## Background
A small firm builds handling aids to order, one shipyard at a time. Its customer's fitters carry steel plates by hand through hull blocks where no crane or trolley reaches. They need a load-carrying exoskeleton: a worn frame with powered legs that takes a load and its own weight to the floor. It also needs lifting gear that holds the workpiece in front of the wearer, whose hands only steer it.

## Goals
- Payload 30 kg, hung at least 200 mm ahead of the hips.
- Own mass 28 kg with its energy store.
- Three hours on a charge at a mean 200 W, from a 48 V supply.
- Wearers from 1.60 to 1.85 m, reset with hand tools.
- Knees bend to 100° and hips to 80°, and both follow the wearer at 350° a second.
- Fully loaded, it stands on one leg, squats on both legs to a 90° knee, and steps up from a 60° knee.
- The grip holds three times the payload, survives loss of power, and needs two deliberate actions to let go.
- After an emergency stop or lost supply, the legs neither lock in mid-step nor drop the wearer.

## Constraints
- Five suits a year.
- Workpieces are flat mild steel, 10 mm thick or more, without holes, with one face free.
- With feet under the hips, the suit passes a 700 mm walkway.
- It works outdoors in rain and grinding dust.
- It takes the wearer's own safety boots.
- A failed powered joint is exchanged at the yard with hand tools.
- The maker is a machine shop for prototype robots. It makes no moulds or dies. Long and large pieces don't fit its deburring drum and are finished by hand.

**Design reasoning**

## Where 62 kg goes
My group masses add up to about 32 kg, over the limit, so I size for 32 + 30 = 62 kg, or 610 N. Four cases matter:

- **Payload at the hip:** 300 N × 0.228 m = 68 N m. The battery behind the back returns 8 N m, so about 60 N m is left.
- **One foot lifted:** the hips lie 240 mm off centre. 610 N × 0.24 m = 146 N m rolls the pelvis.
- **Step up at 60°:** the knee carries 580 N, some 160 mm off its axis, which makes 93 N m.
- **Squat at 90°:** 290 N a leg × 0.24 m = 70 N m.

The two knee levers depend on how the wearer leans. They are estimates to be tested.

## Choices that set the layout

| Question | Taken | Rejected, and why |
|---|---|---|
| Joint drive | Flat motor and strain wave gear, 84 mm deep with its arm | Motor and planetary gear in line: the walkway leaves 155 mm outside the hip's inner face, and such a unit takes most of it |
| Sideways hip load | Free pivot with a rubber buffer | A third drive: 146 N m is twice what the common drive is rated for |
| Grip | Permanent magnet, switched by hand | An electromagnet drops the plate when power fails; a clamp needs an edge within reach |
| Load support | Crane from the back frame over the shoulders | Holding it in the hands loads the arms |
| Stop | Motor windings shorted in the standing leg | A friction brake locks the joint and trips the wearer |

## One drive in four places
Both hips and both knees use the same 130 mm drum, so motor, gear, housing and board are common; arms, stops and hub caps differ. The motor gives 1 N m. Through 101:1 at 70 % efficiency that is 70 N m. The 110 N m peak is the reducer's limit for repeated load. At 6,600 rpm the output turns 392° a second.

The reducer's crossed-roller ring carries the link, and two 6804 bearings carry the rotor. Hip travel is −15 to 90° and knee travel 0 to 120°, ended by rubber-padded stops on the rim.

## Seven axes a leg

| Axis | Asks | Gets |
|---|---|---|
| Hip flexion, driven | 60 N m upright, more when the trunk leans forward, which is still to be worked out for squat and step | 70 rated, 110 peak |
| Hip sideways | 146 N m inward | Buffer; 2.5 kN on each needle bearing, and the drive's 60 N m over their 27 mm spacing adds 2.2 kN to one: 4.7 kN of 15 kN static |
| Hip rotation | 146 N m sideways with 60 fore and aft, together 158 | Bearings 45 mm apart: 3.5 kN each, 20 kN static |
| Knee, driven | 70 and 93 N m | 70 rated, 110 peak |
| Ankle flexion and roll | 610 N | 610 / (2 × 12 × 7.5) = 3.4 MPa in bronze bushes |
| Foot turn | 610 N thrust | About 3 MPa on a bush flange |

The TPU buffer is 23 × 48 mm and sits 20 to 43 mm from the pin. At 25 MPa stiffness it balances 146 N m with the leg 5 to 6° inward.

The same moment bends the output arms their weak way. The hip arm's neck of 48 × 17 mm sees 146,000 / 2,312 = 63 MPa. The knee arm's neck is 36 × 17 mm less a cable groove, and sees 93 MPa. Both are 7075-T6. The fillets, and the screw heads sunk into the root of each arm, raise these stresses by an amount that only cycling will settle.

## Holding and releasing the plate
The hook hangs 413 mm ahead of the back frame, so the crane's root takes 124 N m. Two cross tubes 112 mm apart pass this to the uprights. The lower one is worst: about 670 N at each end, 88 mm from its clamp, gives 77 MPa in 25 × 2 mm tube. The steel loop in front sees 150 N × 200 mm on 510 mm³, or 59 MPa.

Two 38 mm disc magnets sit in a soft steel body. Half a turn of the upper one switches the poles. A pin latches the knob at both ends, so it must be lifted and then turned.

## How the pieces are made
At five suits a year every shape comes from cutting, bending or printing.

| Pieces | Material | Process and what it asks |
|---|---|---|
| Drive housing | 6061-T6 | Milled; reducer pilot and bearing seat open the same way, for one set-up |
| Arms, knuckles, sliders, elbows, ankle links and posts | 7075-T6 | Milled; inside corners take a cutter's radius |
| Leg tubes | 6061-T6 | Sawn and drilled, the thigh's also with a milled flute; screwed, never welded |
| Pelvis, uprights | 6061-T6 | Sawn, drilled, TIG-welded |
| Booms, cross tubes; struts | 6061-T6 | Sawn; laser-cut; welded |
| Crane loop | S355 | Bent tube |
| Hip pins and spindles | 16MnCr5 | Turned, case-hardened, ground as needle races |
| Foot plate; knee brace frames | 7075-T6; 6061-T6 | Laser-cut; frames then rolled |
| Chassis | 5052-H32 | Laser-cut, folded |
| Covers, pendant, battery dock | PA12 | Printed from powder |
| Straps, shoulder pads; back and brace pads | Fabric; foam | Cut, then sewn, riveted or glued |

Motors, reducers, bearings, battery, sensors, switches, hook, buckles and seals are bought.

## Fit and cables
Each leg has a long and a short pair of tubes: 196 and 156 mm for the thigh, 158 and 138 mm for the shank. Rows of holes at 20 mm steps set the thigh from 430 to 470 mm or from 390 to 430, the shank from about 403 to 462 mm or from 383 to 442, and the crane up to 40 mm higher. At the shortest thigh the slider ends 3 mm above the cable entry, so it can't go lower.

The tubes are swapped like a knee drive, with slider and elbow unscrewed as well; loom boot and grommets move over. The slider itself stays, since its swivel is pressed and bonded together.

The hip looms run inside the pelvis. Each knee loom hangs in a loop behind the hip and enters the thigh through a sealed boot. The foot lead passes through the hollow knee axis and down inside the shank.

The vest and belt hang on one force sensor and touch no boom, so that sensor reads everything the harness carries.

## Assembly and service
1. Weld pelvis, crane frame, loop and bail, then coat all but the stainless bail.
2. Fit chassis, sensor, harness, boards and battery.
3. Build each drive with its arm, and screw it into its tube. Build the legs downwards.
4. Clamp on the crane and hang the pendant.
5. Lay the looms, seal their entries and close the covers.
6. Hang the magnet.

A drive leaves its tube by ten M5 screws, once its cover is off, its cables are unplugged and its arm is parted from the hip pin or the shank. Its stator is bonded in and needs heat on a bench, so the yard exchanges whole drives.

## Check against the brief

| Target | Verdict |
|---|---|
| 30 kg, 200 mm ahead | Reach met, 228 mm; proof load to be tested |
| 28 kg | Missed: about 32 kg. Taking 4 kg out of drives and battery would cost torque and hours, so the buyer is asked: will 32 kg do? |
| Three hours | Met when new: the suit halts at 10 % charge, so the battery must hold at least 600 / 0.9 = 667 Wh; one of 655 Wh would stop after 2.9 h. The 702 Wh fitted last 702 × 0.9 / 200 = 3.2 h. Once age has taken 5 % of them, three hours are missed. That stays open: a fourth parallel string of cells would make 936 Wh, but needs a larger dock and adds mass; the buyer is asked whether he would rather renew the battery at that age |
| 48 V | Met with 13 cells in series, 47 V nominal |
| 1.60 to 1.85 m | Met with two pairs of tubes a leg, swapped at about 1.75 m. At 24.5 % of stature, thighs are 392 to 453 mm; the suit's are 390 to 470. Knees, at 28.5 %, are 456 to 527 mm up, or 498 to 569 with some 42 mm of boot sole and foot plate under the wearer; the suit's are 383 to 462 mm above an ankle pin that is itself 114 up, or 497 to 576. A single pair that reaches 470 mm of thigh would start at 430, and its knee at 517: 38 and 19 mm too long for a 1.60 m wearer |
| Knee 100°, hip 80°, 350°/s | Angles met: 120° and 90°. Speed to be tested: 390°/s at 48 V, less as the battery runs down. 350 needs some 43 V, or 3.3 V a cell, to be checked against the cells' curve at 10 % charge |
| One-leg stance | To be tested; the reducer ring's tilting rating must be confirmed at 146 N m |
| Squat, step up | To be tested: 70 N m equals the rating; 93 is under the peak |
| Grip three times payload | To be tested on 10 mm plate, the thinnest: about 1,100 N against 900 |
| Holds without power, two actions | Met: the magnet is permanent, and its knob must be lifted 3 mm before it turns |
| Stop without lock or drop | To be tested: at an estimated 12 N m per degree a second, a squat sinks at 70 / 12 = 6° a second. A leg in the air coasts, but the wearer must turn its gear from the output side; the reducer's maker has to give that torque |
| 700 mm walkway | Met, about 590 mm; straight legs spread 10° take about 780 at the feet |
| Rain and dust | Missed at the battery, the rest to be tested; drums and the knee looms' entries are sealed, the pack has a lapped cover with a foam strip along its top. The battery and its plugs stand outside that cover and still need a hood or sealed connectors |
| Own boots | Met for boots up to about 115 mm wide, by a heel cup and straps; wider ones need a wider cup, so the buyer is asked for the widest in use |
| Drive exchange | Met by whole drives with their arms, the knees' also with the foot lead that is glued into them; the yard needs three kinds of spare: hip, whose stop is turned over to suit the side, left knee and right knee |
| No moulds or dies | Met; large pieces such as harness plate, chassis, booms and lower cross tube are brushed by hand |

A deep crouch on one leg with full payload is beyond the drives: 580 N × 0.3 m = 174 N m. The controller therefore shorts a knee's windings once its load passes 110 N m, so that the leg sinks at about 174 / 12 = 15° a second instead of giving way; this has to be tested along with the stop. The reducer still carries the 174 N m while the leg sinks, close to its momentary limit of 184, so its maker must confirm that it may do so for some seconds. The ankle springs only centre the empty foot, so the wearer balances the suit.

## Overloaded knee and short tubes
No suit is released before the reducer's maker has confirmed those seconds at 174 N m and the sinking leg has been tested. The model that follows stands on the long tubes; with SHORT_LEG at 1 it draws the short ones.

design.py (build123d, millimetres) builds the pieces and their assembly, and ends with product, the parts list, where each made piece names the folder of its shop programs. Its other words: bodies: what moves as one, the first standing still; joins: how the copies of a body hold; joints: a tree, each at 0 in the pose drawn; stops: copies that meet at the end of a range; couples: gears, screws, belts and cables; springs: their two ends; order: each copy with the way it comes from, and how far; show: about six seconds of the product at work; prop: only held or worked on; bends: pressed aside as the other moves; carries: the load of its use; yearly: how many are made in a year; spec: the ratings, loads, sizes and flows of such a product; drives: what moves each axis; tools: tool points with their payload; balances: it walks, flies, swims or balances; harnesses: wires and cables with their ends, holds and runs, cut to length. Part 1 of 5:

FILE: design.py
"""Shipyard exoskeleton: two powered legs, a back frame, and a crane with a lifting magnet.

The wearer faces -y and his left is +x. Trunk sizes count from the middle of the hip axis.
"""

from collections import defaultdict
from functools import cache
from math import asin, atan2, copysign, cos, degrees, radians, sin, tan

from build123d import *


# ---- Skeleton
HIP_X = 240  # middle of a hip drum
HIP_DROP = 84  # hip flexion axis to abduction pin
SHORT_LEG = 0  # 1 draws the short pair of tubes, for wearers under 1.75 m
THIGH = 450 - 40 * SHORT_LEG  # hip axis to knee axis
SHANK_UPPER, SHANK_LOWER = 300 - 20 * SHORT_LEG, 135  # knee to elbow, elbow to ankle pin
SHANK_RAKE, SHANK_BEND = 9, 30
ANKLE_DROP, ANKLE_HEIGHT = 29, 85  # flexion pin to roll pin, roll pin to floor
ADJUST_STEP, ADJUST_HOLES, SLIDER_ROWS = 20, 4, 3  # rows of holes set the shank over 60 and the thigh over 40, with either pair of tubes

# ---- Stance, and ranges from upright
HIP_FLEX, HIP_OUT, HIP_TURN, KNEE_FLEX, FOOT_TURN = 13, 10, 15, 35, 0
HIP_RANGE, KNEE_RANGE = (-15, 90), (0, 120)
TILT_LIMIT, HIP_TURN_LIMIT, FOOT_TURN_LIMIT = 15, 20, 10
ANKLE_LIMIT, ANKLE_MIDDLE = 30, 15  # toes down from the crouch, where the leaves rest: 36 up and 24 down from upright
LOAD_LEAN, PENDANT_LEAN = 7, 13

# ---- Drive module: z points outboard from the middle of the drum, x along its neck
DRUM_D, DRUM_HALF, DRUM_BORE = 130, 22, 124
NECK, SPIGOT_END, SIDE_SCREW, FACE_SCREW, SCREW_SPAN, SCREW_ROW = 68, 104, 82, 90, 22, 15
RATIO, RATED_TORQUE, PEAK_TORQUE, PHASE_AMPS = 100, 70, 110, 15  # 1 N m of the motor at 70 % in the gear; the peak is the reducer's
REDUCER_D, REDUCER_BACK, OUTPUT_FACE, OUTPUT_PILOT = 110, -3.6, -26, 66  # size 25 flat strain wave unit
REDUCER_PCD, OUTPUT_PCD, REDUCER_BOLTS = 102, 76, 12  # M4
STATOR_D, STATOR_BORE, STACK_Z, STACK, END_TURNS = 85, 50, 4.5, 13, 4
ROTOR_D, ROTOR_BORE, HUB_TOP, HUB_HOLLOW, HUB_FLOOR = 49, 38, 21, 31, 6
BEARING_BORE, BEARING_D, BEARING_W, LAND_D, LAND_T = 20, 32, 7, 40, 2  # 6804, and the shoulder behind them
CAM_SEAT, CAM_FLAT, CAM_FACE, NUT_THREAD = 18, 8.5, -22, 17
RETAINER_D, RETAINER_T, RETAINER_PCD = 48, 2.5, 40
CENTRE_TUBE, CENTRE_BORE, LINER, LIP_SEAL_D, LIP_SEAL_W = 10, 8, 53, 16, 4
RING_TOP, RING_T, MOTOR_RING, OUTPUT_RING = 21.5, 2, (55.5, 35), 29  # nonius encoder rings of 64 and 32 pole pairs
FACE_CORD, CASE_RING, RELIEF, GROOVE_W, GROOVE_DEEP = 1.2, 90, 1, 1.8, 0.9  # O-rings on both faces of the reducer, and room behind its diaphragm
BOARD_Z, BOARD_D, BOARD_PCD, BOARD_T, BOARD_NOTCH, BOARD_HOLE = 23, 104, 95, 1.6, (30, 24), 10
COVER_PCD, COVER_TOP, COVER_WALL, COVER_SEAT, RIB_TOP, POST_D = 114, 39, 2, 25, 18, 7
NECK_HOLLOW, WAY_D, WAY_Y, WAY_Z = (16, 14.5), 13, 8, 7.5  # cable ways in the neck
SUMP, SUMP_EDGE, DRAIN_D, DRAIN_Z = 6, -1, 5, -8  # what runs down a tube leaves the neck below the mouths of the ways
PILOT_LONG, RIM_POCKETS, RIM_CUTTER = 6, ((87, 31), (180, 34), (-87, 31)), 17  # the rim is thinned between the screws of the stop: middle and half angle
ARM_D, ARM_FACE, HIP_ARM_W, KNEE_ARM_W = 92, -35, 48, 36
ARM_RIB, RIB_START, NECK_FILLET, BLEND = 8, 14, 8.5, 4  # both arms are bent the weak way by the load on one leg
RIB_FACE = ARM_FACE - ARM_RIB
KNEE_SWEEP, KNEE_CROOK = 27, (73, 92)  # the knee arm bows forward, so that 25 are left for a finger behind the fully bent knee
GROOVE, GROOVE_BEND, LEAD_RAMP = 5, 20, 14  # the foot lead's way along the knee arm
STOP_R, STOP_BORE, STOP_T, STOP_PAD, STOP_HOLES = 60, 106, 10, 2, (12, 42, 132)
SEAL_T, SEAL_WASHER, LOOM_D, LEAD_D, CUFF_LEAD_D, PENDANT_LEAD_D = 6, 0.5, 6.3, 2.3, 2.9, 5
CAP_SCREW, CAP_WALL, CAP_PLAY = 24, 1.5, 1

# ---- Box sections: across, fore and aft, wall
THIGH_TUBE, SHANK_TUBE, UPRIGHT_TUBE = (40, 70, 2), (30, 60, 2), (25, 40, 2.5)
SLIP = 0.3  # a spigot in the bore of its tube, which is drawn to 0.1; the screws draw the walls onto it
SHANK_U = ARM_FACE + SHANK_TUBE[0] / 2  # the shank lies inboard of the drum's middle

# ---- Passive joints
PIN_D, BUSH_D, BUSH_LONG, BUSH_FLANGE, FLANGE_T = 12, 15, 7.5, 20, 1
FORK_R, FORK_ROOT, TONGUE_R, END_PLAY = 14, 13, 12, 0.1
SWIVEL_PLAY = 0.3  # end play of the hip and foot swivels, whose screws are drawn up tight
HIP_PIN, HIP_PIN_BORE, HIP_R, HIP_ROOT, KNUCKLE_W, KNUCKLE_BASE = 16, 8, 16, 17, 68, -51
PIVOT_CUP, SWIVEL_CUP, NEEDLE_W, NEEDLE_SUNK, RACE_PLAY = 22, 26, 20, 0.5, 0.02  # sealed drawn-cup needle bearings HK1620 and HK2020
CUP_PRESS = 0.04  # their seats are bored undersize, as light metal needs
PIVOT_SEAT, SWIVEL_SEAT = PIVOT_CUP - CUP_PRESS, SWIVEL_CUP - CUP_PRESS
SHELF_OUT, SHELF_TOP, SHELF_LIP, BUFFER_MEETS = -RIB_FACE, -35, 3, 2  # the hip's buffer meets the arm with the leg so many degrees out
SWIVEL_D, SWIVEL_BORE, SWIVEL_FLANGE, SWIVEL_WASHER, SWIVEL_FLOOR = 20, 13, 30, 1.5, -23
SLIDER_TOP, SLIDER_UNDER, SLIDER_SHOULDER, SLIDER_END, SLIDER_SPAN = KNUCKLE_BASE - SWIVEL_WASHER, -118, -82, -162, 26.5
SLIDER_WALL, SLIDER_HOLE, SLIDER_HOLE_Y, SLIDER_HOLE_TOP = 2.5, 14, 23, -66
THIGH_OUT, TUBE_EDGE = ADJUST_STEP, 15  # how far the slider is drawn out; a tube's end to its screws
THIGH_TOP = THIGH - HIP_DROP + SLIDER_SHOULDER - THIGH_OUT  # above the knee
DOWEL_D, DOWEL_SLOT, HIP_DOWEL, ANKLE_DOWEL, FOOT_DOWEL = 5, 6, 22, 15, 18
PRESS, TIGHT, RUN = 0.02, 0.05, 0.04  # interference of a ground dowel and of a turned piece, play of a running one
SHANK_START, SHANK_END, SHANK_SPIGOT, SHANK_SCREW, SHANK_OUT = 110, 268 - 20 * SHORT_LEG, 140, 118, ADJUST_STEP
ANKLE_W, ANKLE_TONGUE, ANKLE_SLOT_TOP, CAM_RISE = 30, 16, 28, 10  # the link's head is an eccentric between the leaves
LEAF_W, LEAF_T, LEAF_TIP, LEAF_ROOT, LEAF_TOP, LEAF_SCREWS, LEAF_PRELOAD = ANKLE_W, 0.8, -3, 54, 78, (59, 73), 0.3
LEAVES = {-1: 3, 1: 1}  # front and rear; the front ones carry the empty foot, with 0.7 N m at 15 degrees and 1.1 at 30
BUFFER_D, BUFFER_HIGH, BUFFER_X, BUFFER_SUNK, YAW_SLOT = 6, 7.5, 9, 5.5, 24

# ---- Foot: z from the floor, under the ankle
TREAD_T, FOOT_PLATE_T, LAYER_T, INSOLE_T = 4, 5, 3, 2
PLATE_TOP = TREAD_T + FOOT_PLATE_T
BOOT_Z = PLATE_TOP + LAYER_T + INSOLE_T
BLOCK_W, BLOCK_LONG, BLOCK_BASE, BLOCK_TOP, BLOCK_UNDER, BLOCK_SCREWS = 56, 84, 17, 37, 20, (16, 34)
BOOT_X, FOOT_TOE, FOOT_HEEL, CUP_HALF, CUP_T, CUP_CENTRE = -100, -150, 96, 62, 2, 44
CUP_FRONT, CUP_REAR, CUP_FLANGE, CUP_BEND, CUP_RIVETS, TAB_FLARE = -88, 22, 16, 4, (-76, -33, 10), (20, 13)
FOOT_SENSORS, FOOT_SENSOR_D, FOOT_LEAD_Y = (-105, 62), 30, 54  # ball and heel
INSTEP_STRAP, ANKLE_STRAP = (-62, 28, 14), (30, 46, 52)  # y and z of the rivets, forward lean
STRAP_RIVET, STRAP_PLATE_T, SOLE_HALF = 11, 1.5, 54
ARCH_R, TAPE_T, TAPE_W = 46, 1, 38  # the straps' curve, and their hook and loop

# ---- Knee brace: z along the limb from the knee axis
BRACE_U, BRACE_T, BRACE_LEG, BRACE_BAND, HINGE_D = -138, 4, 32, 34, 36
HINGE_PIN, HINGE_BUSH, HINGE_FLOAT = 12, 16, 0.5  # the drive's bearing guides the knee, so the brace's hinges float
THIGH_FRAME = dict(half=80, front=88, corner=58, band=150, lean=10, mount=SIDE_SCREW, strap=(58, 108), rivet=100, rear=68, hinge=HINGE_BUSH + 0.2, holes=(38, 60))
CALF_FRAME = dict(half=74, front=80, corner=56, band=146, lean=24, mount=SHANK_SCREW, strap=(80, 118), rivet=98, rear=56, hinge=5.3, holes=(60,))
HINGE_GAP = THIGH_FRAME["half"] - BRACE_T - CALF_FRAME["half"]
THIGH_MOUNT, CALF_MOUNT = -BRACE_U - THIGH_FRAME["half"] - THIGH_TUBE[0] / 2, -BRACE_U - CALF_FRAME["half"] + ARM_FACE
MOUNT_SCREW, MOUNT_FOOT, WEBBING, PAD_T, KNEE_PAD_T = 7, 5, 2, 5, 8
REAR_RIVETS, TAIL_LEAN, STRAP_END, FLAP_END = (-6, 6), 42, 13, 20
POD_D, POD_HIGH, CALF_BLOCK, POD_SCREW = 70, 26, (38, 32, 28), 11

# ---- Pelvis and back frame
PELVIS_CORNER, BACK_Y, LOOM_HOLE, LOOM_X = 122, 185, 22, 40
PELVIS_REAR = HIP_X - (BACK_Y - PELVIS_CORNER)
UPRIGHT_X, UPRIGHT_TOP, FRAME_BOLTS, FRAME_SLEEVE = 80, 375, (70, 135, 205, 248), (10, 2)
SENSOR_D, SENSOR_HIGH, SENSOR_SCREW, BRIDGE_T, HARNESS_T = 80, 35, 21, 4, 4
SENSOR_Z = (FRAME_BOLTS[1] + FRAME_BOLTS[2]) / 2
FRAME_FRONT, FRAME_REAR = BACK_Y - UPRIGHT_TUBE[1] / 2, BACK_Y + UPRIGHT_TUBE[1] / 2
HARNESS_Y = FRAME_FRONT - BRIDGE_T - SENSOR_HIGH - HARNESS_T
HARNESS_HALF, WING_START, WING_RIVET = 88, 46, 72
VEST = dict(half=178, front=-150, corner=125, t=4, low=92, high=316, gap=35, rivets=(-90, 0, 90))
BELT = dict(half=184, front=-138, corner=100, t=5, low=-4, high=72, gap=80, rivets=(-20, 20))
VEST_BANDS, BAND_W, BUCKLE_BAR, PULL_TAIL, BELT_TAIL_X = (188, 280), 50, 22, 66, 69
EYELET_D, EYELETS_Y, EYELETS_UP = 8, (-17, 15), 28  # a pair of vents low on each flank of the vest
LAID_BACK = 2 * WEBBING + 0.4  # how high webbing lies that is turned back on itself
BELT_Z = (BELT["low"] + BELT["high"]) / 2
SHOULDER_X, SHOULDER_Y, SHOULDER_DROP, SHOULDER_T, STRAP_LEAN = 252, 36, 100, 5, 14

# ---- Crane
BOOM_X, BOOM_Z, BOOM_SLOPE, BOOM_FRONT, BOOM_REAR, BOOM_D, BOOM_WALL = 178, 533, 4, -28, 335, 34, 4
LOOP_D, LOOP_WALL, LOOP_R, LOOP_Y, LOOP_Z, LOOP_LOW, LOOP_END = 25, 1.2, 95, -228, 224, 112, 190
BOOM_BOLTS, SLEEVE_D, SLEEVE = (110, 165), 40, (-20, 98)
STRUT_Z, STRUT_LEAN, STRUT_W, STRUT_T, CROSS_SPAN, CROSS_D, CROSS_WALL, CROSS_OUT = 432, 44, 42, 8, 112, 25, 2, 208
CLAMP_SCREW, CLAMP_GAP, BRACKET_BOLTS, CRANE_RISE = 21, 0.5, (75, 115), 2 * ADJUST_STEP  # a row of holes raises the crane for tall wearers
EYE_D, EYE_R, EYE_DROP = 6, 10, 20
HOOK_D, HOOK_R, HOOK_STRAIGHT = 10, 20, 60
BAIL_D, BAIL_R, BAIL_HIGH, BAIL_SHOULDER, BAIL_BAR, BAIL_EYE, BAIL_EYE_W = 8, 14, 158, 84, 76, 20, 9
MAGNET_W, MAGNET_DEEP, MAGNET_HIGH, MAGNET_PIVOT, MAGNET_CAP, MAGNET_SCREW = 62, 40, 44, 22, 14, 25
POLE_ARCH, POLE_GAP, MAGNET_TILT, TILT_DOWEL, MARK_X = 18, 3, 10, 16, 16.5
DISC_D, DISC_T, DISC_Z, SPINDLE_D, KNOB_Z, KNOB_TURN, KNOB_DOWEL = 38, 15, 4.5, 10, 78, 180, 13.5
SHIM_T, THRUST_T, ROTOR_PLAY = 0.5, 1, 0.4
LATCH_D, LATCH_HIGH, LATCH_DEEP, LATCH_SLOT, LATCH_HOLE, KNOB_LIFT, KNOB_HUB, SPRING_STEM = 18, 7, 3, 3.3, 3.2, 3.5, 24, 6
KNOB_SPRING = dict(wire=0.8, outer=8.4, active_coils=4, free_length=14, fitted_length=10)
BAIL_X = MAGNET_W / 2 + 0.5 + BAIL_EYE_W / 2

# ---- Backpack
PACK_HALF, PACK_LOW, PACK_HIGH, PACK_TOP, PACK_DEEP, PACK_T, PACK_LIP, PACK_SCREWS = 105, -52, 220, 372, 64, 2, 20, (-20, 190)
PACK_Y = FRAME_REAR + PACK_T
STANDOFF = 8
POWER_BOARD, POWER_Z, CONTROL_BOARD, CONTROL_Z, BOARD_EDGE = (180, 84), 92, (110, 50), 188, 5
BATTERY, DOCK_T, DOCK_PLAY, DOCK_SCREWS = (186, 76, 140), 2.5, 0.6, (50, 45)
KEY_X, KEY_W, KEY_HIGH = 79, 8, 3  # off centre, so that the battery goes in one way only
BATTERY_Z = PACK_HIGH + 4 + DOCK_T + BATTERY[2] / 2
FLOOR_Y = PACK_Y + 34
GLANDS_X, GLAND_THREADS, SWITCH_X, RESISTOR_X, RESISTOR_SCREW = (82, -84), (16, 12), 38, -32, 20

# ---- Pendant: z up from its foot, x outboard
PENDANT_HIGH, PENDANT_W, PENDANT_BASE, PENDANT_LID, PENDANT_WALL, PENDANT_BUTTONS = 150, 54, 24, 30, 2.5, (45, 80)
PENDANT_SCREWS = [(y, z) for y in (-20, 20) for z in (8, 104)]
LAMP_X, LAMP_Z, LAMP_BEZEL, LAMP_DEEP = 14, 134, (22, 15, 2.5), 10
SOUNDER_Z, SOUNDER_DEEP = 72, 12
CLIP_D, CLIP_R, CLIP_STRAIGHT, CLIP_HOLE = 4, 10, 26, 8

# ---- Loom boots
BOOT_SCREW, BOOT_LEAN, BOOT_LONG, BOOT_HOLE, BOOT_SEAL, THIGH_BOOT = (14, 12), 28, 62, 26, 38, 128

PITCH = {3: 0.5, 4: 0.7, 5: 0.8, 6: 1, 8: 1.25, 10: 1.5, 12: 1.75}
CLEAR = {3: 3.4, 4: 4.5, 5: 5.5, 6: 6.6, 8: 9}
RIVET_HOLE, PILOT = 4.2, 2.3
X, Y, Z = Vector(1, 0, 0), Vector(0, 1, 0), Vector(0, 0, 1)
ADD, CUT, KEEP = Mode.ADD, Mode.SUBTRACT, Mode.INTERSECT
SIDES = (1, -1)  # left, right


# ======== Sketches, and features of the part that is being built


def polar(r, angle):
    return r * cos(radians(angle)), r * sin(radians(angle))


def bolt_circle(pcd, count, z, first=None):
    first = 180 / count if first is None else first
    return [(*polar(pcd / 2, first + 360 * k / count), z) for k in range(count)]


def outline(*corners):
    """A polygon; a third number at a corner is its radius."""
    face = Face(Wire.make_polygon([c[:2] for c in corners]))
    for x, y, r in (c for c in corners if len(c) > 2 and c[2]):
        face = face.fillet_2d(r, [face.vertices().sort_by_distance((x, y, 0))[0]])
    return face if face.normal_at().Z > 0 else -face


def both_sides(*corners):
    """A polygon that is symmetric about its y axis, from the corners of one side."""
    return outline(*corners, *[(-c[0], *c[1:]) for c in corners[::-1] if c[0]])


def oblong(x0, x1, y0, y1, r=0):
    return outline((x0, y0, r), (x1, y0, r), (x1, y1, r), (x0, y1, r))


def disc(d, x=0, y=0):
    return Face(Wire.make_circle(d / 2, Plane((x, y, 0))))


def curved_slot(r, middle, half, width):
    with BuildSketch() as slot:
        SlotArc(Edge.make_circle(r, start_angle=middle - half, end_angle=middle + half), width)
    return slot.face()


def stop_slot(r, middle, limit, dowel=DOWEL_D, width=DOWEL_SLOT):
    """The slot whose ends a dowel meets after limit degrees each way."""
    return curved_slot(r, middle, limit - degrees((width - dowel) / 2 / r), width)


def band(t, *corners):
    """A strip of thickness t that lies to the left of a line through the corners; radii are the line's."""
    points, far = [Vector(c[:2]) for c in corners], []
    normals = [Z.cross((b - a).normalized()) for a, b in zip(points, points[1:])]
    for k, (p, c) in enumerate(zip(points, corners)):
        a, b = normals[max(k - 1, 0)], normals[min(k, len(normals) - 1)]
        q = p + (a + b) * (t / (1 + a.dot(b)))
        far.append((q.X, q.Y, c[2] + (-t if a.cross(b).Z > 0 else t) if len(c) > 2 else 0))
    return outline(*corners, *far[::-1])


def pad(face, start, end, plane=Plane.XY, mode=ADD):
    """Extrudes a sketch on the plane between two heights."""
    extrude(plane.offset(start) * face, amount=end - start, dir=plane.z_dir, mode=mode)


def turned(*corners, mode=ADD):
    """Revolves a half section (r, z) about z."""
    revolve(Plane.XZ * outline(*corners), Axis.Z, mode=mode)


def sink(points, way, *steps):
    """Holes of a half section (r, depth), from each point along way."""
    section = Plane.XZ * outline((0, steps[0][1]), *steps, *([(0, steps[-1][1])] if steps[-1][0] else []))
    tool = Solid.revolve(section, 360, Axis.Z)
    add([Plane(p, z_dir=way).location * tool for p in points], mode=CUT)


def drill(points, way, d, depth, blind=False):
    sink(points, way, (d / 2, 0), (d / 2, depth), *([(0, depth + d / 2 * tan(radians(20)))] if blind else []))


def tap(points, way, d, depth):
    """Blind threads; the tap drill runs two pitches further."""
    core, end = round(d - PITCH[d], 1) / 2, depth + 2 * PITCH[d]
    sink(points, way, (d / 2, 0), (d / 2, depth), (core, depth), (core, end), (0, end + core * tan(radians(20))))


def seat(points, way, d, depth, lead=0.5):
    """Reamed through holes with a lead-in."""
    sink(points, way, (d / 2 + lead, 0), (d / 2, lead), (d / 2, depth))


def counterbore(points, way, size, depth, deep):
    head = size * 1.5 + 2
    sink(points, way, (head / 2, 0), (head / 2, deep), (CLEAR[size] / 2, deep), (CLEAR[size] / 2, depth))


def box_tube(section, start, end):
    w, h, wall = section
    pad(oblong(-w / 2, w / 2, -h / 2, h / 2, wall), start, end)
    pad(oblong(wall - w / 2, w / 2 - wall, wall - h / 2, h / 2 - wall), start, end, mode=CUT)


def spigot(section):
    """Half width and half depth of what slides into a box section."""
    return [(v - SLIP) / 2 - section[2] for v in section[:2]]


def bent(d, radius, *corners, wall=0):
    """Rod or tube, bent at the corners."""
    with BuildLine() as line:
        FilletPolyline(*corners, radius=radius)
    path = line.wire()
    start = Plane(path @ 0, z_dir=path % 0)
    sweep(start * (disc(d) - disc(d - 2 * wall) if wall else disc(d)), path)


def stop_flats(side, reach, r=TONGUE_R, root=FORK_ROOT):
    """The end of a tongue (across, along), whose flat meets the fork's root at the limit of tilt."""
    c, s = polar(1, TILT_LIMIT)
    return [(side * (root - r * c) / s, r), (side * reach, (root - reach * s) / c)]


# Half the width of an output arm, and its angles from the neck at both ends of its range
SWING = {"Hip": (HIP_ARM_W / 2, [90 + a for a in HIP_RANGE]), "Knee": (KNEE_ARM_W / 2, [180 + KNEE_SWEEP - SHANK_RAKE - a for a in KNEE_RANGE[::-1]])}
DOWEL_HOLE = DOWEL_D - PRESS


# ======== Standard parts


@cache
def make_screw(kind, d, long):
    key = {3: 2.5, 4: 3, 5: 4, 6: 5, 8: 6}[d]
    tip = min(0.12 * d, 0.6)
    shank = [(0, -long), (d / 2 - tip, -long), (d / 2, tip - long)]
    with BuildPart() as screw:
        if kind == "ISO4762":
            r, top = {3: 5.5, 4: 7, 5: 8.5, 6: 10, 8: 13}[d] / 2, d
            turned(*shank, (d / 2, 0), (r, 0), (r, 0.9 * d), (r - 0.08 * d, d), (0, d))
        elif kind == "ISO7380":
            r, top, key = min(0.95 * d, 5.25), 0.55 * d, 0.62 * d
            turned(*shank, (d / 2, 0), (r, 0), (r, 0.15 * top), (0.88 * r, 0.45 * top), (0.42 * r, top), (0, top))
        else:
            top, key = 0, 0.62 * d
            turned(*shank, (d / 2, -0.62 * d), (1.12 * d, 0), (0, 0))
        with BuildSketch(Plane.XY.offset(top)):
            RegularPolygon(key / 2, 6, major_radius=False)
        extrude(amount=-(0.55 * top or 0.35 * d), mode=CUT)
    return screw.part


@cache
def make_tapping_screw(long):
    with BuildPart() as screw:
        turned((0, -long), (0.3, -long), (1.45, 2.3 - long), (1.45, 0), (2.75, 0), (2.75, 1.4), (1.8, 2.4), (0, 2.4))
        pad(oblong(-1.4, 1.4, -0.35, 0.35), 1.2, 2.4, mode=CUT)
        pad(oblong(-0.35, 0.35, -1.4, 1.4), 1.2, 2.4, mode=CUT)
    return screw.part


SHOULDER_SCREWS = {6: (5, 9.5, 10, 4.5, 3), 12: (10, 16, 18, 9, 6)}  # ISO 7379: thread, its length, head, its height, key


@cache
def make_shoulder_screw(d, long):
    thread, run, head, high, key = SHOULDER_SCREWS[d]
    r = (d - RUN) / 2
    with BuildPart() as screw:
        turned((0, -long - run), (thread / 2 - 0.6, -long - run), (thread / 2, 0.6 - long - run), (thread / 2, -long), (r, -long), (r, 0),
               (head / 2, 0), (head / 2, high - 0.6), (head / 2 - 0.6, high), (0, high))
        with BuildSketch(Plane.XY.offset(high)):
            RegularPolygon(key / 2, 6, major_radius=False)
        extrude(amount=-high / 2, mode=CUT)
    return screw.part


@cache
def make_nut(d, flats, high, collar=0):
    with BuildPart() as nut:
        with BuildSketch():
            RegularPolygon(flats / 2, 6, major_radius=False)
        extrude(amount=high)
        if collar:
            turned((0, high), (0.47 * flats, high), (0.4 * flats, high + collar), (0, high + collar))
        drill([(0, 0, 0)], Z, d, high + collar)
    return nut.part


@cache
def make_ring(outer, bore, high):
    with BuildPart() as ring:
        turned((bore / 2, 0), (outer / 2, 0), (outer / 2, high), (bore / 2, high))
    return ring.part


@cache
def make_dowel(d, long):
    with BuildPart() as dowel:
        turned((0, 0), (0.4 * d, 0), (d / 2, d / 10), (d / 2, long - d / 10), (0.4 * d, long), (0, long))
    return dowel.part


@cache
def make_rivet(grip):
    with BuildPart() as rivet:
        turned((0, 2.4), (1.6, 2.1), (2.8, 1.3), (3.5, 0), (2, 0), (2, -grip), (3.5, -grip), (2.8, -grip - 1.3), (1.6, -grip - 2.1), (0, -grip - 2.4))
    return rivet.part


E_CLIPS = {PIN_D: (9, 18.5, 1.1), HIP_PIN: (12, 23, 1.3)}  # DIN 6799 for each pin: groove, outside, thickness


@cache
def make_e_clip(pin):
    groove, outside, t = E_CLIPS[pin]
    with BuildPart() as clip:
        pad(disc(outside), 0, t)
        pad(disc(groove), 0, t, mode=CUT)
        pad(both_sides((0.42 * groove, 0), (0.42 * groove, 0.45 * groove), (0.55 * groove, outside / 2 + 1)), 0, t, mode=CUT)
    return clip.part


@cache
def make_clinch_nut(d, shank, body, high):
    with BuildPart() as nut:
        turned((d / 2, -0.9), (shank / 2, -0.9), (shank / 2, 0), (body / 2, 0), (body / 2, high), (d / 2, high))
    return nut.part


@cache
def make_o_ring(bore, cord):
    with BuildPart() as ring:
        Torus((bore + cord) / 2, cord / 2)
    return ring.part


@cache
def make_gland(thread, bore):
    """Drawn tightened on its cable."""
    r = thread / 2
    with BuildPart() as gland:
        turned((0, -8), (r, -8), (r, 5.5), (r + 2.4, 5.5), (r + 2.4, 16), (r, 22), (0, 22))
        with BuildSketch():
            RegularPolygon(r + 1.5, 6, major_radius=False)
        extrude(amount=3.5)
        sink([(0, 0, -8)], Z, (r - 1.8, 0), (r - 1.8, 18), (bore / 2, 20), (bore / 2, 30))
    return gland.part


@cache
def make_grommet(hole, panel, bore):
    with BuildPart() as grommet:
        turned((bore / 2, 1.5, 0.7), (hole / 2 + 2, 1.5, 0.7), (hole / 2 + 2, 0), (hole / 2, 0), (hole / 2, -panel), (hole / 2 + 1, -panel),
               (hole / 2, -panel - 1.5), (bore / 2, -panel - 1.5, 0.7))
    return grommet.part


# ======== Drive module: one for both hips and both knees


def screw_rows(first):
    """Two rows of two through each side of a tube (across, along). At 7 N m they hold a spigot by friction against twice the drive's peak."""
    return [(s * SCREW_SPAN, first + k * SCREW_ROW) for k in (0, 1) for s in SIDES]


NECK_SCREWS = screw_rows(SIDE_SCREW)


@cache
def make_drive_housing():
    half_w, half_h = spigot(THIGH_TUBE)
    ring, neck = STATOR_D / 2 + 3, THIGH_TUBE[1] / 2
    with BuildPart() as housing:
        with BuildSketch() as plan:
            Circle(DRUM_D / 2)
            Rectangle(NECK, 2 * neck, align=(Align.MIN, Align.CENTER))
            fillet([v for v in plan.vertices() if 0 < v.X < DRUM_D / 2 - 1], 9)
        pad(plan.face(), -THIGH_TUBE[0] / 2, THIGH_TUBE[0] / 2)
        pad(disc(DRUM_D), -DRUM_HALF, DRUM_HALF)
        pad(oblong(-half_h, half_h, -half_w, half_w, 1.5), NECK, SPIGOT_END, Plane.YZ)
        # Motor side: the cover's seat, four pockets between ribs, the board's posts, the stator's seat, the bearings' shoulder
        sink([(0, 0, DRUM_HALF)], -Z, (DRUM_BORE / 2 + 0.5, 0), (DRUM_BORE / 2, 0.5), (DRUM_BORE / 2, DRUM_HALF - RIB_TOP))
        with BuildSketch() as pockets:
            Circle(DRUM_BORE / 2)
            Circle(ring, mode=CUT)
            with PolarLocations(0, 2, 45, 180):
                Rectangle(DRUM_D, 8, mode=CUT)
            fillet(pockets.vertices(), 5.5)
        pad(pockets.sketch, 0, RIB_TOP, mode=CUT)
        for x, y, _ in bolt_circle(BOARD_PCD, 4, 0):
            pad(disc(POST_D, x, y), RIB_TOP, BOARD_Z)
        sink([(0, 0, RIB_TOP)], -Z, (STATOR_D / 2 + 0.025, 0), (STATOR_D / 2 + 0.025, RIB_TOP - STACK_Z), (STATOR_D / 2 - 1, RIB_TOP - STACK_Z), (STATOR_D / 2 - 1, RIB_TOP))
        pad(disc(LAND_D), 0, LAND_T)
        boss, pilot, relief = -2 * BEARING_W, REDUCER_D / 2 + 0.01, CASE_RING / 2 + FACE_CORD
        turned((0, -DRUM_HALF), (pilot + 0.5, -DRUM_HALF), (pilot, 0.5 - DRUM_HALF), (pilot, REDUCER_BACK), (relief, REDUCER_BACK), (relief, REDUCER_BACK + RELIEF),
               (RETAINER_D / 2, REDUCER_BACK + RELIEF), (RETAINER_D / 2, boss), (0, boss), mode=CUT)
        for angle, half in RIM_POCKETS:
            pad(curved_slot((DRUM_BORE - RIM_CUTTER) / 2, angle, half, RIM_CUTTER), -DRUM_HALF, REDUCER_BACK - PILOT_LONG, mode=CUT)
        sink([(0, 0, boss)], Z, (BEARING_D / 2 + 0.5, 0), (BEARING_D / 2, 0.5), (BEARING_D / 2, -boss), (BEARING_D / 2 - 1.5, -boss), (BEARING_D / 2 - 1.5, LAND_T - boss))
        drill(bolt_circle(REDUCER_PCD, REDUCER_BOLTS, 0, 0), -Z, CLEAR[4], -REDUCER_BACK)
        tap(bolt_circle(RETAINER_PCD, 3, boss), Z, 3, 7)
        tap(bolt_circle(BOARD_PCD, 4, BOARD_Z) + bolt_circle(COVER_PCD, 4, RIB_TOP), -Z, 3, 8)
        tap([(*polar(STOP_R, s * a), -DRUM_HALF) for a in STOP_HOLES for s in SIDES], Z, 5, 11)
        # Neck: hollow, with two cable ways, a sump that drains to both sides, and the threads for its tube
        y, z = NECK_HOLLOW
        pad(oblong(-y, y, -z, z, 6.5), NECK, SPIGOT_END, Plane.YZ, CUT)
        pad(oblong(-y, y, -z, SUMP_EDGE, 6.5), NECK - SUMP, NECK, Plane.YZ, CUT)
        drill([(NECK - SUMP + DRAIN_D / 2, DRUM_D / 2, DRAIN_Z)], -Y, DRAIN_D, DRUM_D)
        drill([(NECK, s * WAY_Y, WAY_Z) for s in SIDES], -X, WAY_D, 11)
        drill([(x, y, half_w) for y, x in NECK_SCREWS], -Z, 5, 2 * half_w)
        for s in SIDES:
            tap([(FACE_SCREW, s * half_h, 0)], -s * Y, 5, 10)
    return housing.part


@cache
def make_drive_cover():
    r, inner, lip, under = DRUM_D / 2, DRUM_BORE / 2 - 2.8, DRUM_BORE / 2 - 0.2, COVER_TOP - COVER_WALL
    with BuildPart() as cover:
        with BuildSketch(Plane.XZ):
            with BuildLine():
                crown = TangentArc((0, COVER_TOP), (52, COVER_TOP - 2.5), tangent=(1, 0))
                TangentArc(crown @ 1, (r, DRUM_HALF), tangent=crown % 1)
                Polyline((r, DRUM_HALF), (lip, DRUM_HALF), (lip, RIB_TOP + 0.3), (0, RIB_TOP + 0.3), crown @ 0)
            make_face()
        revolve(axis=Axis.Z)
        with BuildPart(mode=CUT):  # the room inside; the screws' bosses run up into the roof, and wall their wells all round
            turned((0, RIB_TOP), (inner, RIB_TOP), (inner, under - 8), (56.5, under - 4.5), (52, under - 2.5), (26, under - 0.5), (0, under))
            drill(bolt_circle(COVER_PCD, 4, RIB_TOP), Z, 9, COVER_TOP)
        for x, y, z in bolt_circle(COVER_PCD, 4, RIB_TOP):
            pad(disc(7, x, y), z, z + 1)
        turned((60.8, 19.2), (r, 19.2), (r, 21.3), (60.8, 21.3), mode=CUT)  # for an O-ring 121 x 1.5
        sink(bolt_circle(COVER_PCD, 4, COVER_TOP), -Z, (3.1, 0), (3.1, COVER_TOP - COVER_SEAT), (1.7, COVER_TOP - COVER_SEAT), (1.7, COVER_TOP - RIB_TOP))
    return cover.part


@cache
def make_rotor_shaft():
    end, hub, nut, cam, journal = CAM_FACE - 5, ROTOR_BORE / 2 - 0.02, NUT_THREAD / 2, CAM_SEAT / 2 - 0.01, BEARING_BORE / 2
    ring, ledge, seal = MOTOR_RING[1] / 2 - 0.02, RING_TOP - RING_T, HUB_FLOOR - LIP_SEAL_W
    with BuildPart() as shaft:
        turned((6, end), (nut - 0.7, end), (nut, end + 0.7), (nut, CAM_FACE - 1), (nut - 0.7, CAM_FACE - 1), (nut - 0.7, CAM_FACE + 1), (cam - 0.3, CAM_FACE + 1), (cam, CAM_FACE + 1.3),
               (cam, 0.5 - 2 * BEARING_W), (journal - 0.3, 0.5 - 2 * BEARING_W), (journal, 0.8 - 2 * BEARING_W), (journal, 0), (11.5, 0), (11.5, STACK_Z - 1.3),
               (hub + 1.5, STACK_Z - 1.3), (hub + 1.5, STACK_Z), (hub, STACK_Z), (hub, ledge - 0.4), (hub - 0.4, ledge), (ring, ledge), (ring, HUB_TOP - 0.3), (ring - 0.3, HUB_TOP),
               (HUB_HOLLOW / 2, HUB_TOP), (HUB_HOLLOW / 2, HUB_FLOOR), (LIP_SEAL_D / 2 + 0.4, HUB_FLOOR), (LIP_SEAL_D / 2, HUB_FLOOR - 0.4), (LIP_SEAL_D / 2, seal), (6, seal))
        pad(oblong(CAM_FLAT, 12, -6, 6), end, 0.5 - 2 * BEARING_W, mode=CUT)  # drives the wave generator
    return shaft.part


@cache
def make_lip_seal():
    """Keeps the reducer's grease from the motor and the encoders; drawn with its lip on the centre tube."""
    r, bore = LIP_SEAL_D / 2, CENTRE_TUBE / 2
    with BuildPart() as seal:
        turned((r, 0), (r, LIP_SEAL_W), (bore + 0.6, LIP_SEAL_W), (bore, 1.2), (bore, 0.8), (bore + 1.1, 0.4), (bore + 1.4, LIP_SEAL_W - 1), (r - 0.9, LIP_SEAL_W - 1), (r - 0.9, 0))
    return seal.part


@cache
def make_output_ring():
    r, bore = OUTPUT_RING / 2, (CENTRE_TUBE + 0.05) / 2
    with BuildPart() as ring:
        turned((bore, 0), (r, 0), (r, -RING_T), (bore + 2, -RING_T), (bore + 2, -5), (bore, -5))
    return ring.part


@cache
def make_bearing_retainer():
    with BuildPart() as retainer:
        turned((BEARING_D / 2 - 1.5, 0), (RETAINER_D / 2, 0), (RETAINER_D / 2, RETAINER_T), (BEARING_D / 2 - 1.5, RETAINER_T))
        sink(bolt_circle(RETAINER_PCD, 3, RETAINER_T), -Z, (3.36, 0), (1.7, 1.66), (1.7, RETAINER_T))
    return retainer.part


@cache
def make_centre_tube():
    """Brings the output's angle to the board, and the foot lead through the knee."""
    r, floor = CENTRE_TUBE / 2, OUTPUT_FACE - 2.5
    with BuildPart() as tube:
        turned((CENTRE_BORE / 2, ARM_FACE), (r + 0.7, ARM_FACE), (r + 1 + TIGHT / 2, ARM_FACE + 0.8), (r + 1 + TIGHT / 2, floor), (r + 2.5, floor), (r + 2.5, floor + 1),
               (r, floor + 1), (r, RING_TOP - 0.3), (r - 0.3, RING_TOP), (CENTRE_BORE / 2, RING_TOP))
    return tube.part


@cache
def make_drive_board():
    with BuildPart() as board:
        with BuildSketch():
            Circle(BOARD_D / 2)
            for s in SIDES:
                add(oblong(s * BOARD_NOTCH[0], s * BOARD_D, -BOARD_NOTCH[1], BOARD_NOTCH[1], 2), mode=CUT)
            Circle(BOARD_HOLE / 2, mode=CUT)
        extrude(amount=BOARD_T)
        drill(bolt_circle(BOARD_PCD, 4, 0), Z, 3.2, BOARD_T)
    return board.part


@cache
def make_stator():
    r, bore, top = STATOR_D / 2, STATOR_BORE / 2, STACK_Z + STACK
    with BuildPart() as stator:
        turned((bore, STACK_Z), (bore + 1, STACK_Z), (bore + 1, STACK_Z - END_TURNS, 2), (r - 2, STACK_Z - END_TURNS, 2), (r - 2, STACK_Z), (r, STACK_Z), (r, top),
               (r - 2, top), (r - 2, top + END_TURNS, 0.8), (bore + 4, top + END_TURNS, 2), (bore + 4, top), (bore, top))
    return stator.part


@cache
def make_flexspline():
    with BuildPart() as hat:
        turned((30.6, -24), (31.4, -24), (31.4, -17.5), (31.2, -17), (31.2, REDUCER_BACK - 0.8),
               (44, REDUCER_BACK - 0.8), (44, -6), (REDUCER_D / 2, -6), (REDUCER_D / 2, REDUCER_BACK), (30.6, REDUCER_BACK))
        drill(bolt_circle(REDUCER_PCD, REDUCER_BOLTS, -6, 0), Z, CLEAR[4], 3)
    return hat.part


@cache
def make_output_bearing():
    """Outer ring of the reducer's crossed-roller bearing, with its lip seal."""
    with BuildPart() as ring:
        turned((44, -DRUM_HALF), (REDUCER_D / 2, -DRUM_HALF), (REDUCER_D / 2, -6), (44, -6), (44, -10), (47, -13), (44, -16))
        drill(bolt_circle(REDUCER_PCD, REDUCER_BOLTS, -6, 0), -Z, 4, 12)
    return ring.part


@cache
def make_circular_spline():
    with BuildPart() as ring:
        turned((OUTPUT_PILOT / 2, OUTPUT_FACE), (43.97, OUTPUT_FACE), (43.97, -15.97), (46.94, -13), (43.97, -10.03), (43.97, -7),
               (34, -7), (34, -17.5), (31.5, -17.5), (31.5, -24.4), (OUTPUT_PILOT / 2, -24.4))
        drill(bolt_circle(OUTPUT_PCD, REDUCER_BOLTS, OUTPUT_FACE), Z, 4, 10)
    return ring.part


@cache
def make_wave_generator():
    with BuildPart() as plug:
        turned((0, CAM_FACE), (22, CAM_FACE), (22, -24), (30.5, -24), (30.5, -17.5), (11.5, -17.5), (11.5, -2 * BEARING_W), (10.1, -2 * BEARING_W), (10.1, -14.5), (0, -14.5))
        pad(disc(CAM_SEAT) - oblong(CAM_FLAT + 0.02, 12, -6, 6), -24, -2 * BEARING_W, mode=CUT)
    return plug.part


@cache
def make_shaft_nut():
    """KM3."""
    with BuildPart() as nut:
        pad(disc(28), 0, 5)
        with BuildSketch():
            with PolarLocations(14, 4):
                Rectangle(4, 4)
        extrude(amount=5, mode=CUT)
        drill([(0, 0, 0)], Z, NUT_THREAD, 5)
    return nut.part


def output_flange(half_width, reach):
    """The plate that both output arms begin with: pilot, O-ring groove, bolt circle, seat of the centre tube, and a rib that roots the neck between the bolts."""
    with BuildSketch() as plan:
        Circle(ARM_D / 2)
        Rectangle(reach, 2 * half_width, align=(Align.MIN, Align.CENTER))
        fillet([v for v in plan.vertices() if 0 < v.X < ARM_D / 2 - 1], 10)
    pad(plan.face(), ARM_FACE, OUTPUT_FACE)
    flank = [(RIB_START, 10, 6), (OUTPUT_PCD / 2 - 2, half_width, 12), (reach, half_width)]
    pad(outline(*flank, *[(x, -y, *r) for x, y, *r in flank[::-1]]), RIB_FACE, ARM_FACE)
    pad(disc(OUTPUT_PILOT - 0.02), OUTPUT_FACE, OUTPUT_FACE + 1.2)
    pad(disc(OUTPUT_PILOT + 2 * GROOVE_W) - disc(OUTPUT_PILOT - 0.02), OUTPUT_FACE - GROOVE_DEEP, OUTPUT_FACE, mode=CUT)
    pad(disc(OUTPUT_PILOT - 8), OUTPUT_FACE - 2.5, OUTPUT_FACE + 1.2, mode=CUT)
    seat([(0, 0, OUTPUT_FACE - 2.5)], -Z, CENTRE_TUBE + 2, 7, 0.3)
    counterbore(bolt_circle(OUTPUT_PCD, REDUCER_BOLTS, RIB_FACE), Z, 4, OUTPUT_FACE - RIB_FACE, ARM_RIB + 4.4)
    drill([(0, s * CAP_SCREW, ARM_FACE) for s in SIDES], Z, 3, 7)


@cache
def make_hub_cap(joint):
    """Turns with the arm, hoods its rib, and shuts fingers and cloth out of the gaps between arm and stop. The knee's also covers the turn of the foot lead."""
    r, face, skirt, half = DRUM_D / 2 + CAP_PLAY, CAP_PLAY + CAP_WALL, ARM_FACE + DRUM_HALF + CAP_PLAY, SWING[joint][0] + 0.3
    nose, hood = RIB_START - 0.5, ARM_RIB + 0.3
    with BuildPart() as cap:
        turned((0, 0), (CAP_SCREW + 5, 0), (CAP_SCREW + 5, CAP_PLAY), (r, CAP_PLAY), (r, skirt), (r + CAP_WALL, skirt), (r + CAP_WALL, face - 1), (r + CAP_WALL - 1, face), (0, face))
        for wall, start, reach, mode in ((CAP_WALL, CAP_PLAY, r + 0.3, ADD), (0, skirt, DRUM_D, CUT)):
            with BuildSketch() as plan:
                add(oblong(nose - wall, DRUM_D, -half - wall, half + wall, 2 + wall))
                if joint == "Knee":
                    Circle(RIB_START + 2 + wall)
                Circle(reach, mode=KEEP)
            pad(plan.face(), start, hood + wall, mode=mode)
        drill([(0, s * CAP_SCREW, 0) for s in SIDES], Z, CLEAR[3], face)
    return cap.part


def stop_screws(joint):
    """The housing's threads that the arm doesn't pass over."""
    half, (near, _) = SWING[joint]
    free = [-a for a in STOP_HOLES if STOP_R * sin(radians(near - a)) > half + STOP_PAD + 5]
    return [polar(STOP_R, a) for a in (*free, *STOP_HOLES)]


@cache
def make_drive_stop(joint):
    """An arc on the rim of the drum; its ends lie parallel to the flanks of the arm."""
    half, (near, far) = SWING[joint]
    with BuildPart() as stop:
        with BuildSketch():
            Circle(DRUM_D / 2)
            Circle(STOP_BORE / 2, mode=CUT)
            add(outline((0, 0), *[polar(DRUM_D, -a) for a in (near, (near + far) / 2, far)]), mode=CUT)
            for a in (near, far):
                Rectangle(DRUM_D, 2 * (half + STOP_PAD), -a, (Align.MIN, Align.CENTER), CUT)
        extrude(amount=STOP_T)
        drill([(x, y, 0) for x, y in stop_screws(joint)], Z, CLEAR[5], STOP_T)
    return stop.part


@cache
def make_stop_pad():
    with BuildPart() as rubber:
        pad(oblong(-6, 6, -STOP_T / 2, STOP_T / 2), 0, STOP_PAD)
    return rubber.part


@cache
def make_way_seal(bore, outer=WAY_D):
    """Split, and drawn squeezed round its cable."""
    with BuildPart() as seal:
        turned((bore / 2, 0), (outer / 2, 0), (outer / 2, SEAL_T), (bore / 2, SEAL_T))
    return seal.part


# ======== Hip and thigh


@cache
def make_hip_arm():
    top, half = HIP_DROP - HIP_R, HIP_ARM_W / 2
    neck = top - NECK_FILLET - 1
    end = [(HIP_DROP + along, across) for across, along in stop_flats(1, HIP_R, HIP_R, HIP_ROOT)[::-1] + stop_flats(-1, -RIB_FACE, HIP_R, HIP_ROOT)]
    with BuildPart() as arm:
        output_flange(half, neck)
        pad(outline((neck, RIB_FACE), (neck, OUTPUT_FACE), (top, OUTPUT_FACE, NECK_FILLET), (top, HIP_R, HIP_R), *end), -half, half, Plane.XZ)
        for s in SIDES:
            seat([(HIP_DROP, s * half, 0)], -s * Y, PIVOT_SEAT, half)
    return arm.part


def fork(width, tongue, base, pin=PIN_D, r=FORK_R, root=FORK_ROOT):
    """Two round cheeks for a pin along y, on a body that reaches down to base."""
    pad(disc(2 * r) + oblong(-r, r, base, 0), -width / 2, width / 2, Plane.XZ)
    gap = tongue / 2 + FLANGE_T + END_PLAY
    pad(oblong(-r, r, -gap, gap), -root, r, mode=CUT)
    for s in SIDES:
        seat([(0, s * width / 2, 0)], -s * Y, pin, width / 2)


SWIVEL_HEAD = SLIDER_UNDER - SWIVEL_WASHER - SWIVEL_PLAY
KNUCKLE_WAIST, KNUCKLE_STEP, SUNK_M8 = HIP_DOWEL + 6, -HIP_ROOT - 8, 17.92  # the head of ISO 10642


@cache
def make_hip_knuckle():
    half, lip = KNUCKLE_W / 2, -SHELF_OUT - SHELF_LIP
    with BuildPart() as knuckle:
        fork(KNUCKLE_W, HIP_ARM_W, KNUCKLE_BASE, HIP_PIN, HIP_R, HIP_ROOT)
        pad(outline((-HIP_R, KNUCKLE_BASE), (0, KNUCKLE_BASE), (0, -HIP_ROOT), (-HIP_R, -HIP_ROOT), (-HIP_R, SHELF_TOP, BLEND), (-SHELF_OUT, SHELF_TOP), (-SHELF_OUT, SHELF_TOP + SHELF_LIP),
                    (lip, SHELF_TOP + SHELF_LIP), (lip, SHELF_TOP - 4)), -half, half, Plane.XZ)  # the buffer's shelf, inboard
        pad(both_sides((half, HIP_R), (half, KNUCKLE_STEP), (KNUCKLE_WAIST, KNUCKLE_STEP, BLEND), (KNUCKLE_WAIST, KNUCKLE_BASE)), lip, HIP_R, Plane.YZ, KEEP)
        sink([(0, 0, KNUCKLE_BASE)], Z, (SWIVEL_D / 2 + 0.5, 0), (SWIVEL_D / 2, 0.5), (SWIVEL_D / 2, SWIVEL_FLOOR - KNUCKLE_BASE))
        sink([(0, 0, -HIP_ROOT)], -Z, (SUNK_M8 / 2, 0), (CLEAR[8] / 2, (SUNK_M8 - CLEAR[8]) / 2), (CLEAR[8] / 2, -HIP_ROOT - SWIVEL_FLOOR))
        drill([(0, HIP_DOWEL, KNUCKLE_BASE)], Z, DOWEL_HOLE, 11, blind=True)
    return knuckle.part


@cache
def make_swivel_spindle():
    """The inner race of both needle bearings, which stand 45 apart. It is solid where it leaves the knuckle."""
    r, head = (SWIVEL_D - RACE_PLAY) / 2, SWIVEL_FLANGE / 2
    with BuildPart() as spindle:
        turned((0, SWIVEL_FLOOR), (r - 0.5, SWIVEL_FLOOR), (r, SWIVEL_FLOOR - 1.5), (r, SWIVEL_HEAD, 0.6), (head, SWIVEL_HEAD), (head, SWIVEL_HEAD - 2.5), (head - 0.5, SWIVEL_HEAD - 3),
               (0, SWIVEL_HEAD - 3))
        tap([(0, 0, SWIVEL_FLOOR)], -Z, 8, 16)
        drill([(0, 0, SWIVEL_HEAD - 3)], Z, SWIVEL_BORE, SLIDER_HOLE_TOP - SWIVEL_HEAD + 3, blind=True)
    return spindle.part


def buffer_section():
    """From the knuckle's shelf up to the inboard flat of the hip arm."""
    c, s = polar(1, TILT_LIMIT + BUFFER_MEETS)
    edges = (-SHELF_OUT, -HIP_R - BLEND)
    return [(x, SHELF_TOP) for x in edges] + [(x, -(HIP_ROOT + x * s) / c) for x in edges[::-1]]


@cache
def make_hip_buffer():
    """Holds the pelvis up over the standing leg: at 90 Shore A (25 MPa) it gives the 150 N m of suit and payload with the leg 5 degrees in."""
    with BuildPart() as buffer:
        pad(outline(*buffer_section()), -HIP_ARM_W / 2, HIP_ARM_W / 2)
    return buffer.part


@cache
def make_thigh_slider():
    half_w, half_h = spigot(THIGH_TUBE)
    w, h = THIGH_TUBE[0] / 2, THIGH_TUBE[1] / 2
    with BuildPart() as slider:
        pad(both_sides((h - 6, SLIDER_TOP), (h, SLIDER_TOP - 18), (h, SLIDER_SHOULDER + 7), (half_h, SLIDER_SHOULDER + 2, 6.5), (half_h, SLIDER_SHOULDER)), -w, w, Plane.YZ)
        pad(both_sides((half_h, SLIDER_SHOULDER), (half_h, SLIDER_END + 1), (half_h - 1, SLIDER_END)), -half_w, half_w, Plane.YZ)
        x, y = half_w - SLIDER_WALL, half_h - SLIDER_WALL
        pad(oblong(-x, x, -21, 21, 8.5) + oblong(-9, 9, -y, y, 8.5), SLIDER_END, SLIDER_UNDER, mode=CUT)  # hollow from below, so that its sides stay shut when it is drawn out
        drill([(0, s * SLIDER_HOLE_Y, SLIDER_UNDER) for s in SIDES], Z, SLIDER_HOLE, SLIDER_HOLE_TOP - SLIDER_UNDER, blind=True)
        seat([(0, 0, SLIDER_TOP)], -Z, SWIVEL_SEAT, SLIDER_TOP - SLIDER_UNDER)
        pad(stop_slot(HIP_DOWEL, 90, HIP_TURN_LIMIT), SLIDER_TOP - 5.5, SLIDER_TOP, mode=CUT)
        drill([(w, s * SLIDER_SPAN, SLIDER_SHOULDER - TUBE_EDGE - k * ADJUST_STEP) for s in SIDES for k in range(SLIDER_ROWS)], -X, 5, 2 * w)
    return slider.part

SLIDER_SCREWS = [(s * SLIDER_SPAN, THIGH_TOP - TUBE_EDGE) for s in SIDES]
CUFF_LEAD = 116  # the cuff sensors' lead enters the thigh here
THIGH_SLOT, SLOT_DEEP = (-6, 6, 130, 185), 0.8  # a blind flute in the front wall


@cache
def make_thigh_tube():
    """z from the knee axis."""
    w, h, wall = THIGH_TUBE
    with BuildPart() as tube:
        box_tube(THIGH_TUBE, NECK, THIGH_TOP)
        drill([(w / 2, y, z) for y, z in NECK_SCREWS + SLIDER_SCREWS], -X, CLEAR[5], w)
        drill([(0, h / 2, FACE_SCREW)], -Y, CLEAR[5], h)
        drill([(0, h / 2, THIGH_BOOT)], -Y, BOOT_HOLE, wall)
        drill([(s * BOOT_SCREW[0], h / 2, THIGH_BOOT + BOOT_SCREW[1]) for s in SIDES], -Y, PILOT, wall)
        pad(oblong(*THIGH_SLOT, 4.5), h / 2 - SLOT_DEEP, h / 2, Plane.XZ, CUT)
        drill([(w / 2, 0, CUFF_LEAD)], -X, 12, w)
    return tube.part


BOOT_SLANT = Plane((0, 0, -THIGH_TUBE[2] / 2), x_dir=X, z_dir=(0, *polar(1, BOOT_LEAN)))


@cache
def make_loom_boot():
    """Leads a leg loom at a slant through the wall of a tube, whose hole it lines; the plugs pass, and a split seal then grips. z is off the wall, y the way it leans."""
    wall, collar = THIGH_TUBE[2], BOOT_HOLE / 2 - 0.3
    with BuildPart() as boot:
        pad(disc(16), -12, 18, BOOT_SLANT)
        loft([BOOT_SLANT.offset(18) * disc(16), BOOT_SLANT.offset(BOOT_LONG) * disc(25)])
        pad(oblong(-19, 19, -17, 24, 5), 0, 3)
        pad(oblong(-30, 30, -30, 30), -20, 0, mode=CUT)
        shoulder = BOOT_LONG - BOOT_SEAL
        sink([BOOT_SLANT.from_local_coords((0, 0, BOOT_LONG))], -BOOT_SLANT.z_dir, (10.5, 0), (WAY_D / 2, 12), (WAY_D / 2, shoulder), (6, shoulder), (6, BOOT_LONG + 4))
        turned((collar - 1.4, 0), (collar, 0), (collar, -wall - 0.6), (collar - 1.4, -wall - 0.6, 1))
        drill([(s * BOOT_SCREW[0], BOOT_SCREW[1], 0) for s in SIDES], Z, 3.2, 3)
    return boot.part


@cache
def make_pivot_pin(d, grip, play, bore=0):
    (groove, _, clip), r, head = E_CLIPS[d], (d - play) / 2, d / 2 + 2
    near, far, end = -grip - 0.1, -grip - 0.2 - clip, -grip - 1.9 - clip
    with BuildPart() as pin:
        turned((bore / 2, 2.5), (head - 0.5, 2.5), (head, 2), (head, 0), (r, 0, 0.6), (r, near), (groove / 2, near), (groove / 2, far), (r, far), (r, end + 0.5), (r - 0.5, end), (bore / 2, end))
    return pin.part


@cache
def make_bush(bore, outer, long, flange, thick):
    r = (outer + TIGHT) / 2  # the bore is reamed once more after pressing
    with BuildPart() as bush:
        turned((bore / 2, thick), (flange / 2, thick), (flange / 2, 0), (r, 0), (r, 0.8 - long), (r - 0.3, -long), (bore / 2, -long))
    return bush.part


# ======== Shank and ankle


def on_shank(along, back, *radius):
    """A point (x, y) of the left knee arm, from the knee's axis along the shank and across it."""
    c, s = polar(1, KNEE_SWEEP)
    return (along * c - back * s, along * s + back * c, *radius)


SHANK_PLANE = Plane((0, 0, 0), x_dir=(*on_shank(1, 0), 0), z_dir=Z)
ARM_SHOULDER, KNEE_SCREWS, ELBOW_SCREWS = SHANK_START - LEAD_RAMP, screw_rows(SHANK_SCREW), [(s * SCREW_SPAN, SHANK_END - TUBE_EDGE) for s in SIDES]
GROOVE_WAY = [(RIB_START - 5, 0), (sum(KNEE_CROOK) / 2, 0), on_shank(ARM_SHOULDER + 6, 0)]


@cache
def make_knee_arm(side):
    (half_w, half_h), half, neck, top = spigot(SHANK_TUBE), KNEE_ARM_W / 2, DRUM_D / 2 - 5, ARM_FACE + SHANK_TUBE[0]
    rear, front = KNEE_CROOK
    across = Plane((0, 0, 0), x_dir=SHANK_PLANE.x_dir, z_dir=-SHANK_PLANE.y_dir)
    with BuildPart() as arm:
        pad(outline((neck, -half), (front, -half, 30), on_shank(SHANK_START - 3, -half_h, 6.5), on_shank(SHANK_START, -half_h), on_shank(SHANK_START, half_h), on_shank(SHANK_START - 3, half_h),
                    (rear, half, NECK_FILLET), (neck, half)), RIB_FACE, top)
        with BuildPart(mode=CUT):  # all but the tube's shoulder is cut down to the flange
            pad(outline((0, OUTPUT_FACE), (ARM_SHOULDER, OUTPUT_FACE, BLEND), (ARM_SHOULDER, top), (0, top)), -DRUM_D, DRUM_D, across)
        output_flange(half, neck)
        pad(outline((SHANK_START, -half_h), (SHANK_SPIGOT - 1, -half_h), (SHANK_SPIGOT, 1 - half_h), (SHANK_SPIGOT, half_h - 1), (SHANK_SPIGOT - 1, half_h), (SHANK_START, half_h)),
            SHANK_U - half_w, SHANK_U + half_w, SHANK_PLANE)
        pad(oblong(SHANK_START + 3, SHANK_SPIGOT + 10, -16, 16, 6.5), ARM_FACE, 0, SHANK_PLANE, CUT)
        drill([(*on_shank(along, back), 0) for back, along in KNEE_SCREWS], -Z, 5, -ARM_FACE)
        # The foot lead lies in a groove, and dives under the tube's wall
        with BuildSketch(Plane.XY.offset(RIB_FACE)):
            with BuildLine():
                FilletPolyline(*GROOVE_WAY, radius=GROOVE_BEND)
            trace(line_width=GROOVE)
        extrude(amount=GROOVE, mode=CUT)
        pad(oblong(ARM_SHOULDER, SHANK_START + 12, -4.5, 4.5, 4.4), RIB_FACE, ARM_FACE + 6, SHANK_PLANE, CUT)
        if side < 0:
            mirror(about=Plane.XZ, mode=Mode.REPLACE)
    return arm.part


@cache
def make_shank_tube():
    """z from the knee axis."""
    with BuildPart() as tube:
        box_tube(SHANK_TUBE, -SHANK_END, -SHANK_START)
        drill([(SHANK_TUBE[0] / 2, y, -z) for y, z in KNEE_SCREWS + ELBOW_SCREWS], -X, CLEAR[5], SHANK_TUBE[0])
    return tube.part


def on_stem(up, back, *radius):
    """A point (y, z) of the shank elbow, from its bend along the raked stem and across it."""
    c, s = polar(1, SHANK_BEND)
    return (back * c - up * s, SHANK_LOWER + up * c + back * s, *radius)


ELBOW_SHOULDER = SHANK_UPPER - SHANK_END - SHANK_OUT
ELBOW_CLIP, ANKLE_STOP = 42, polar(ANKLE_DOWEL, 90 + ANKLE_MIDDLE)
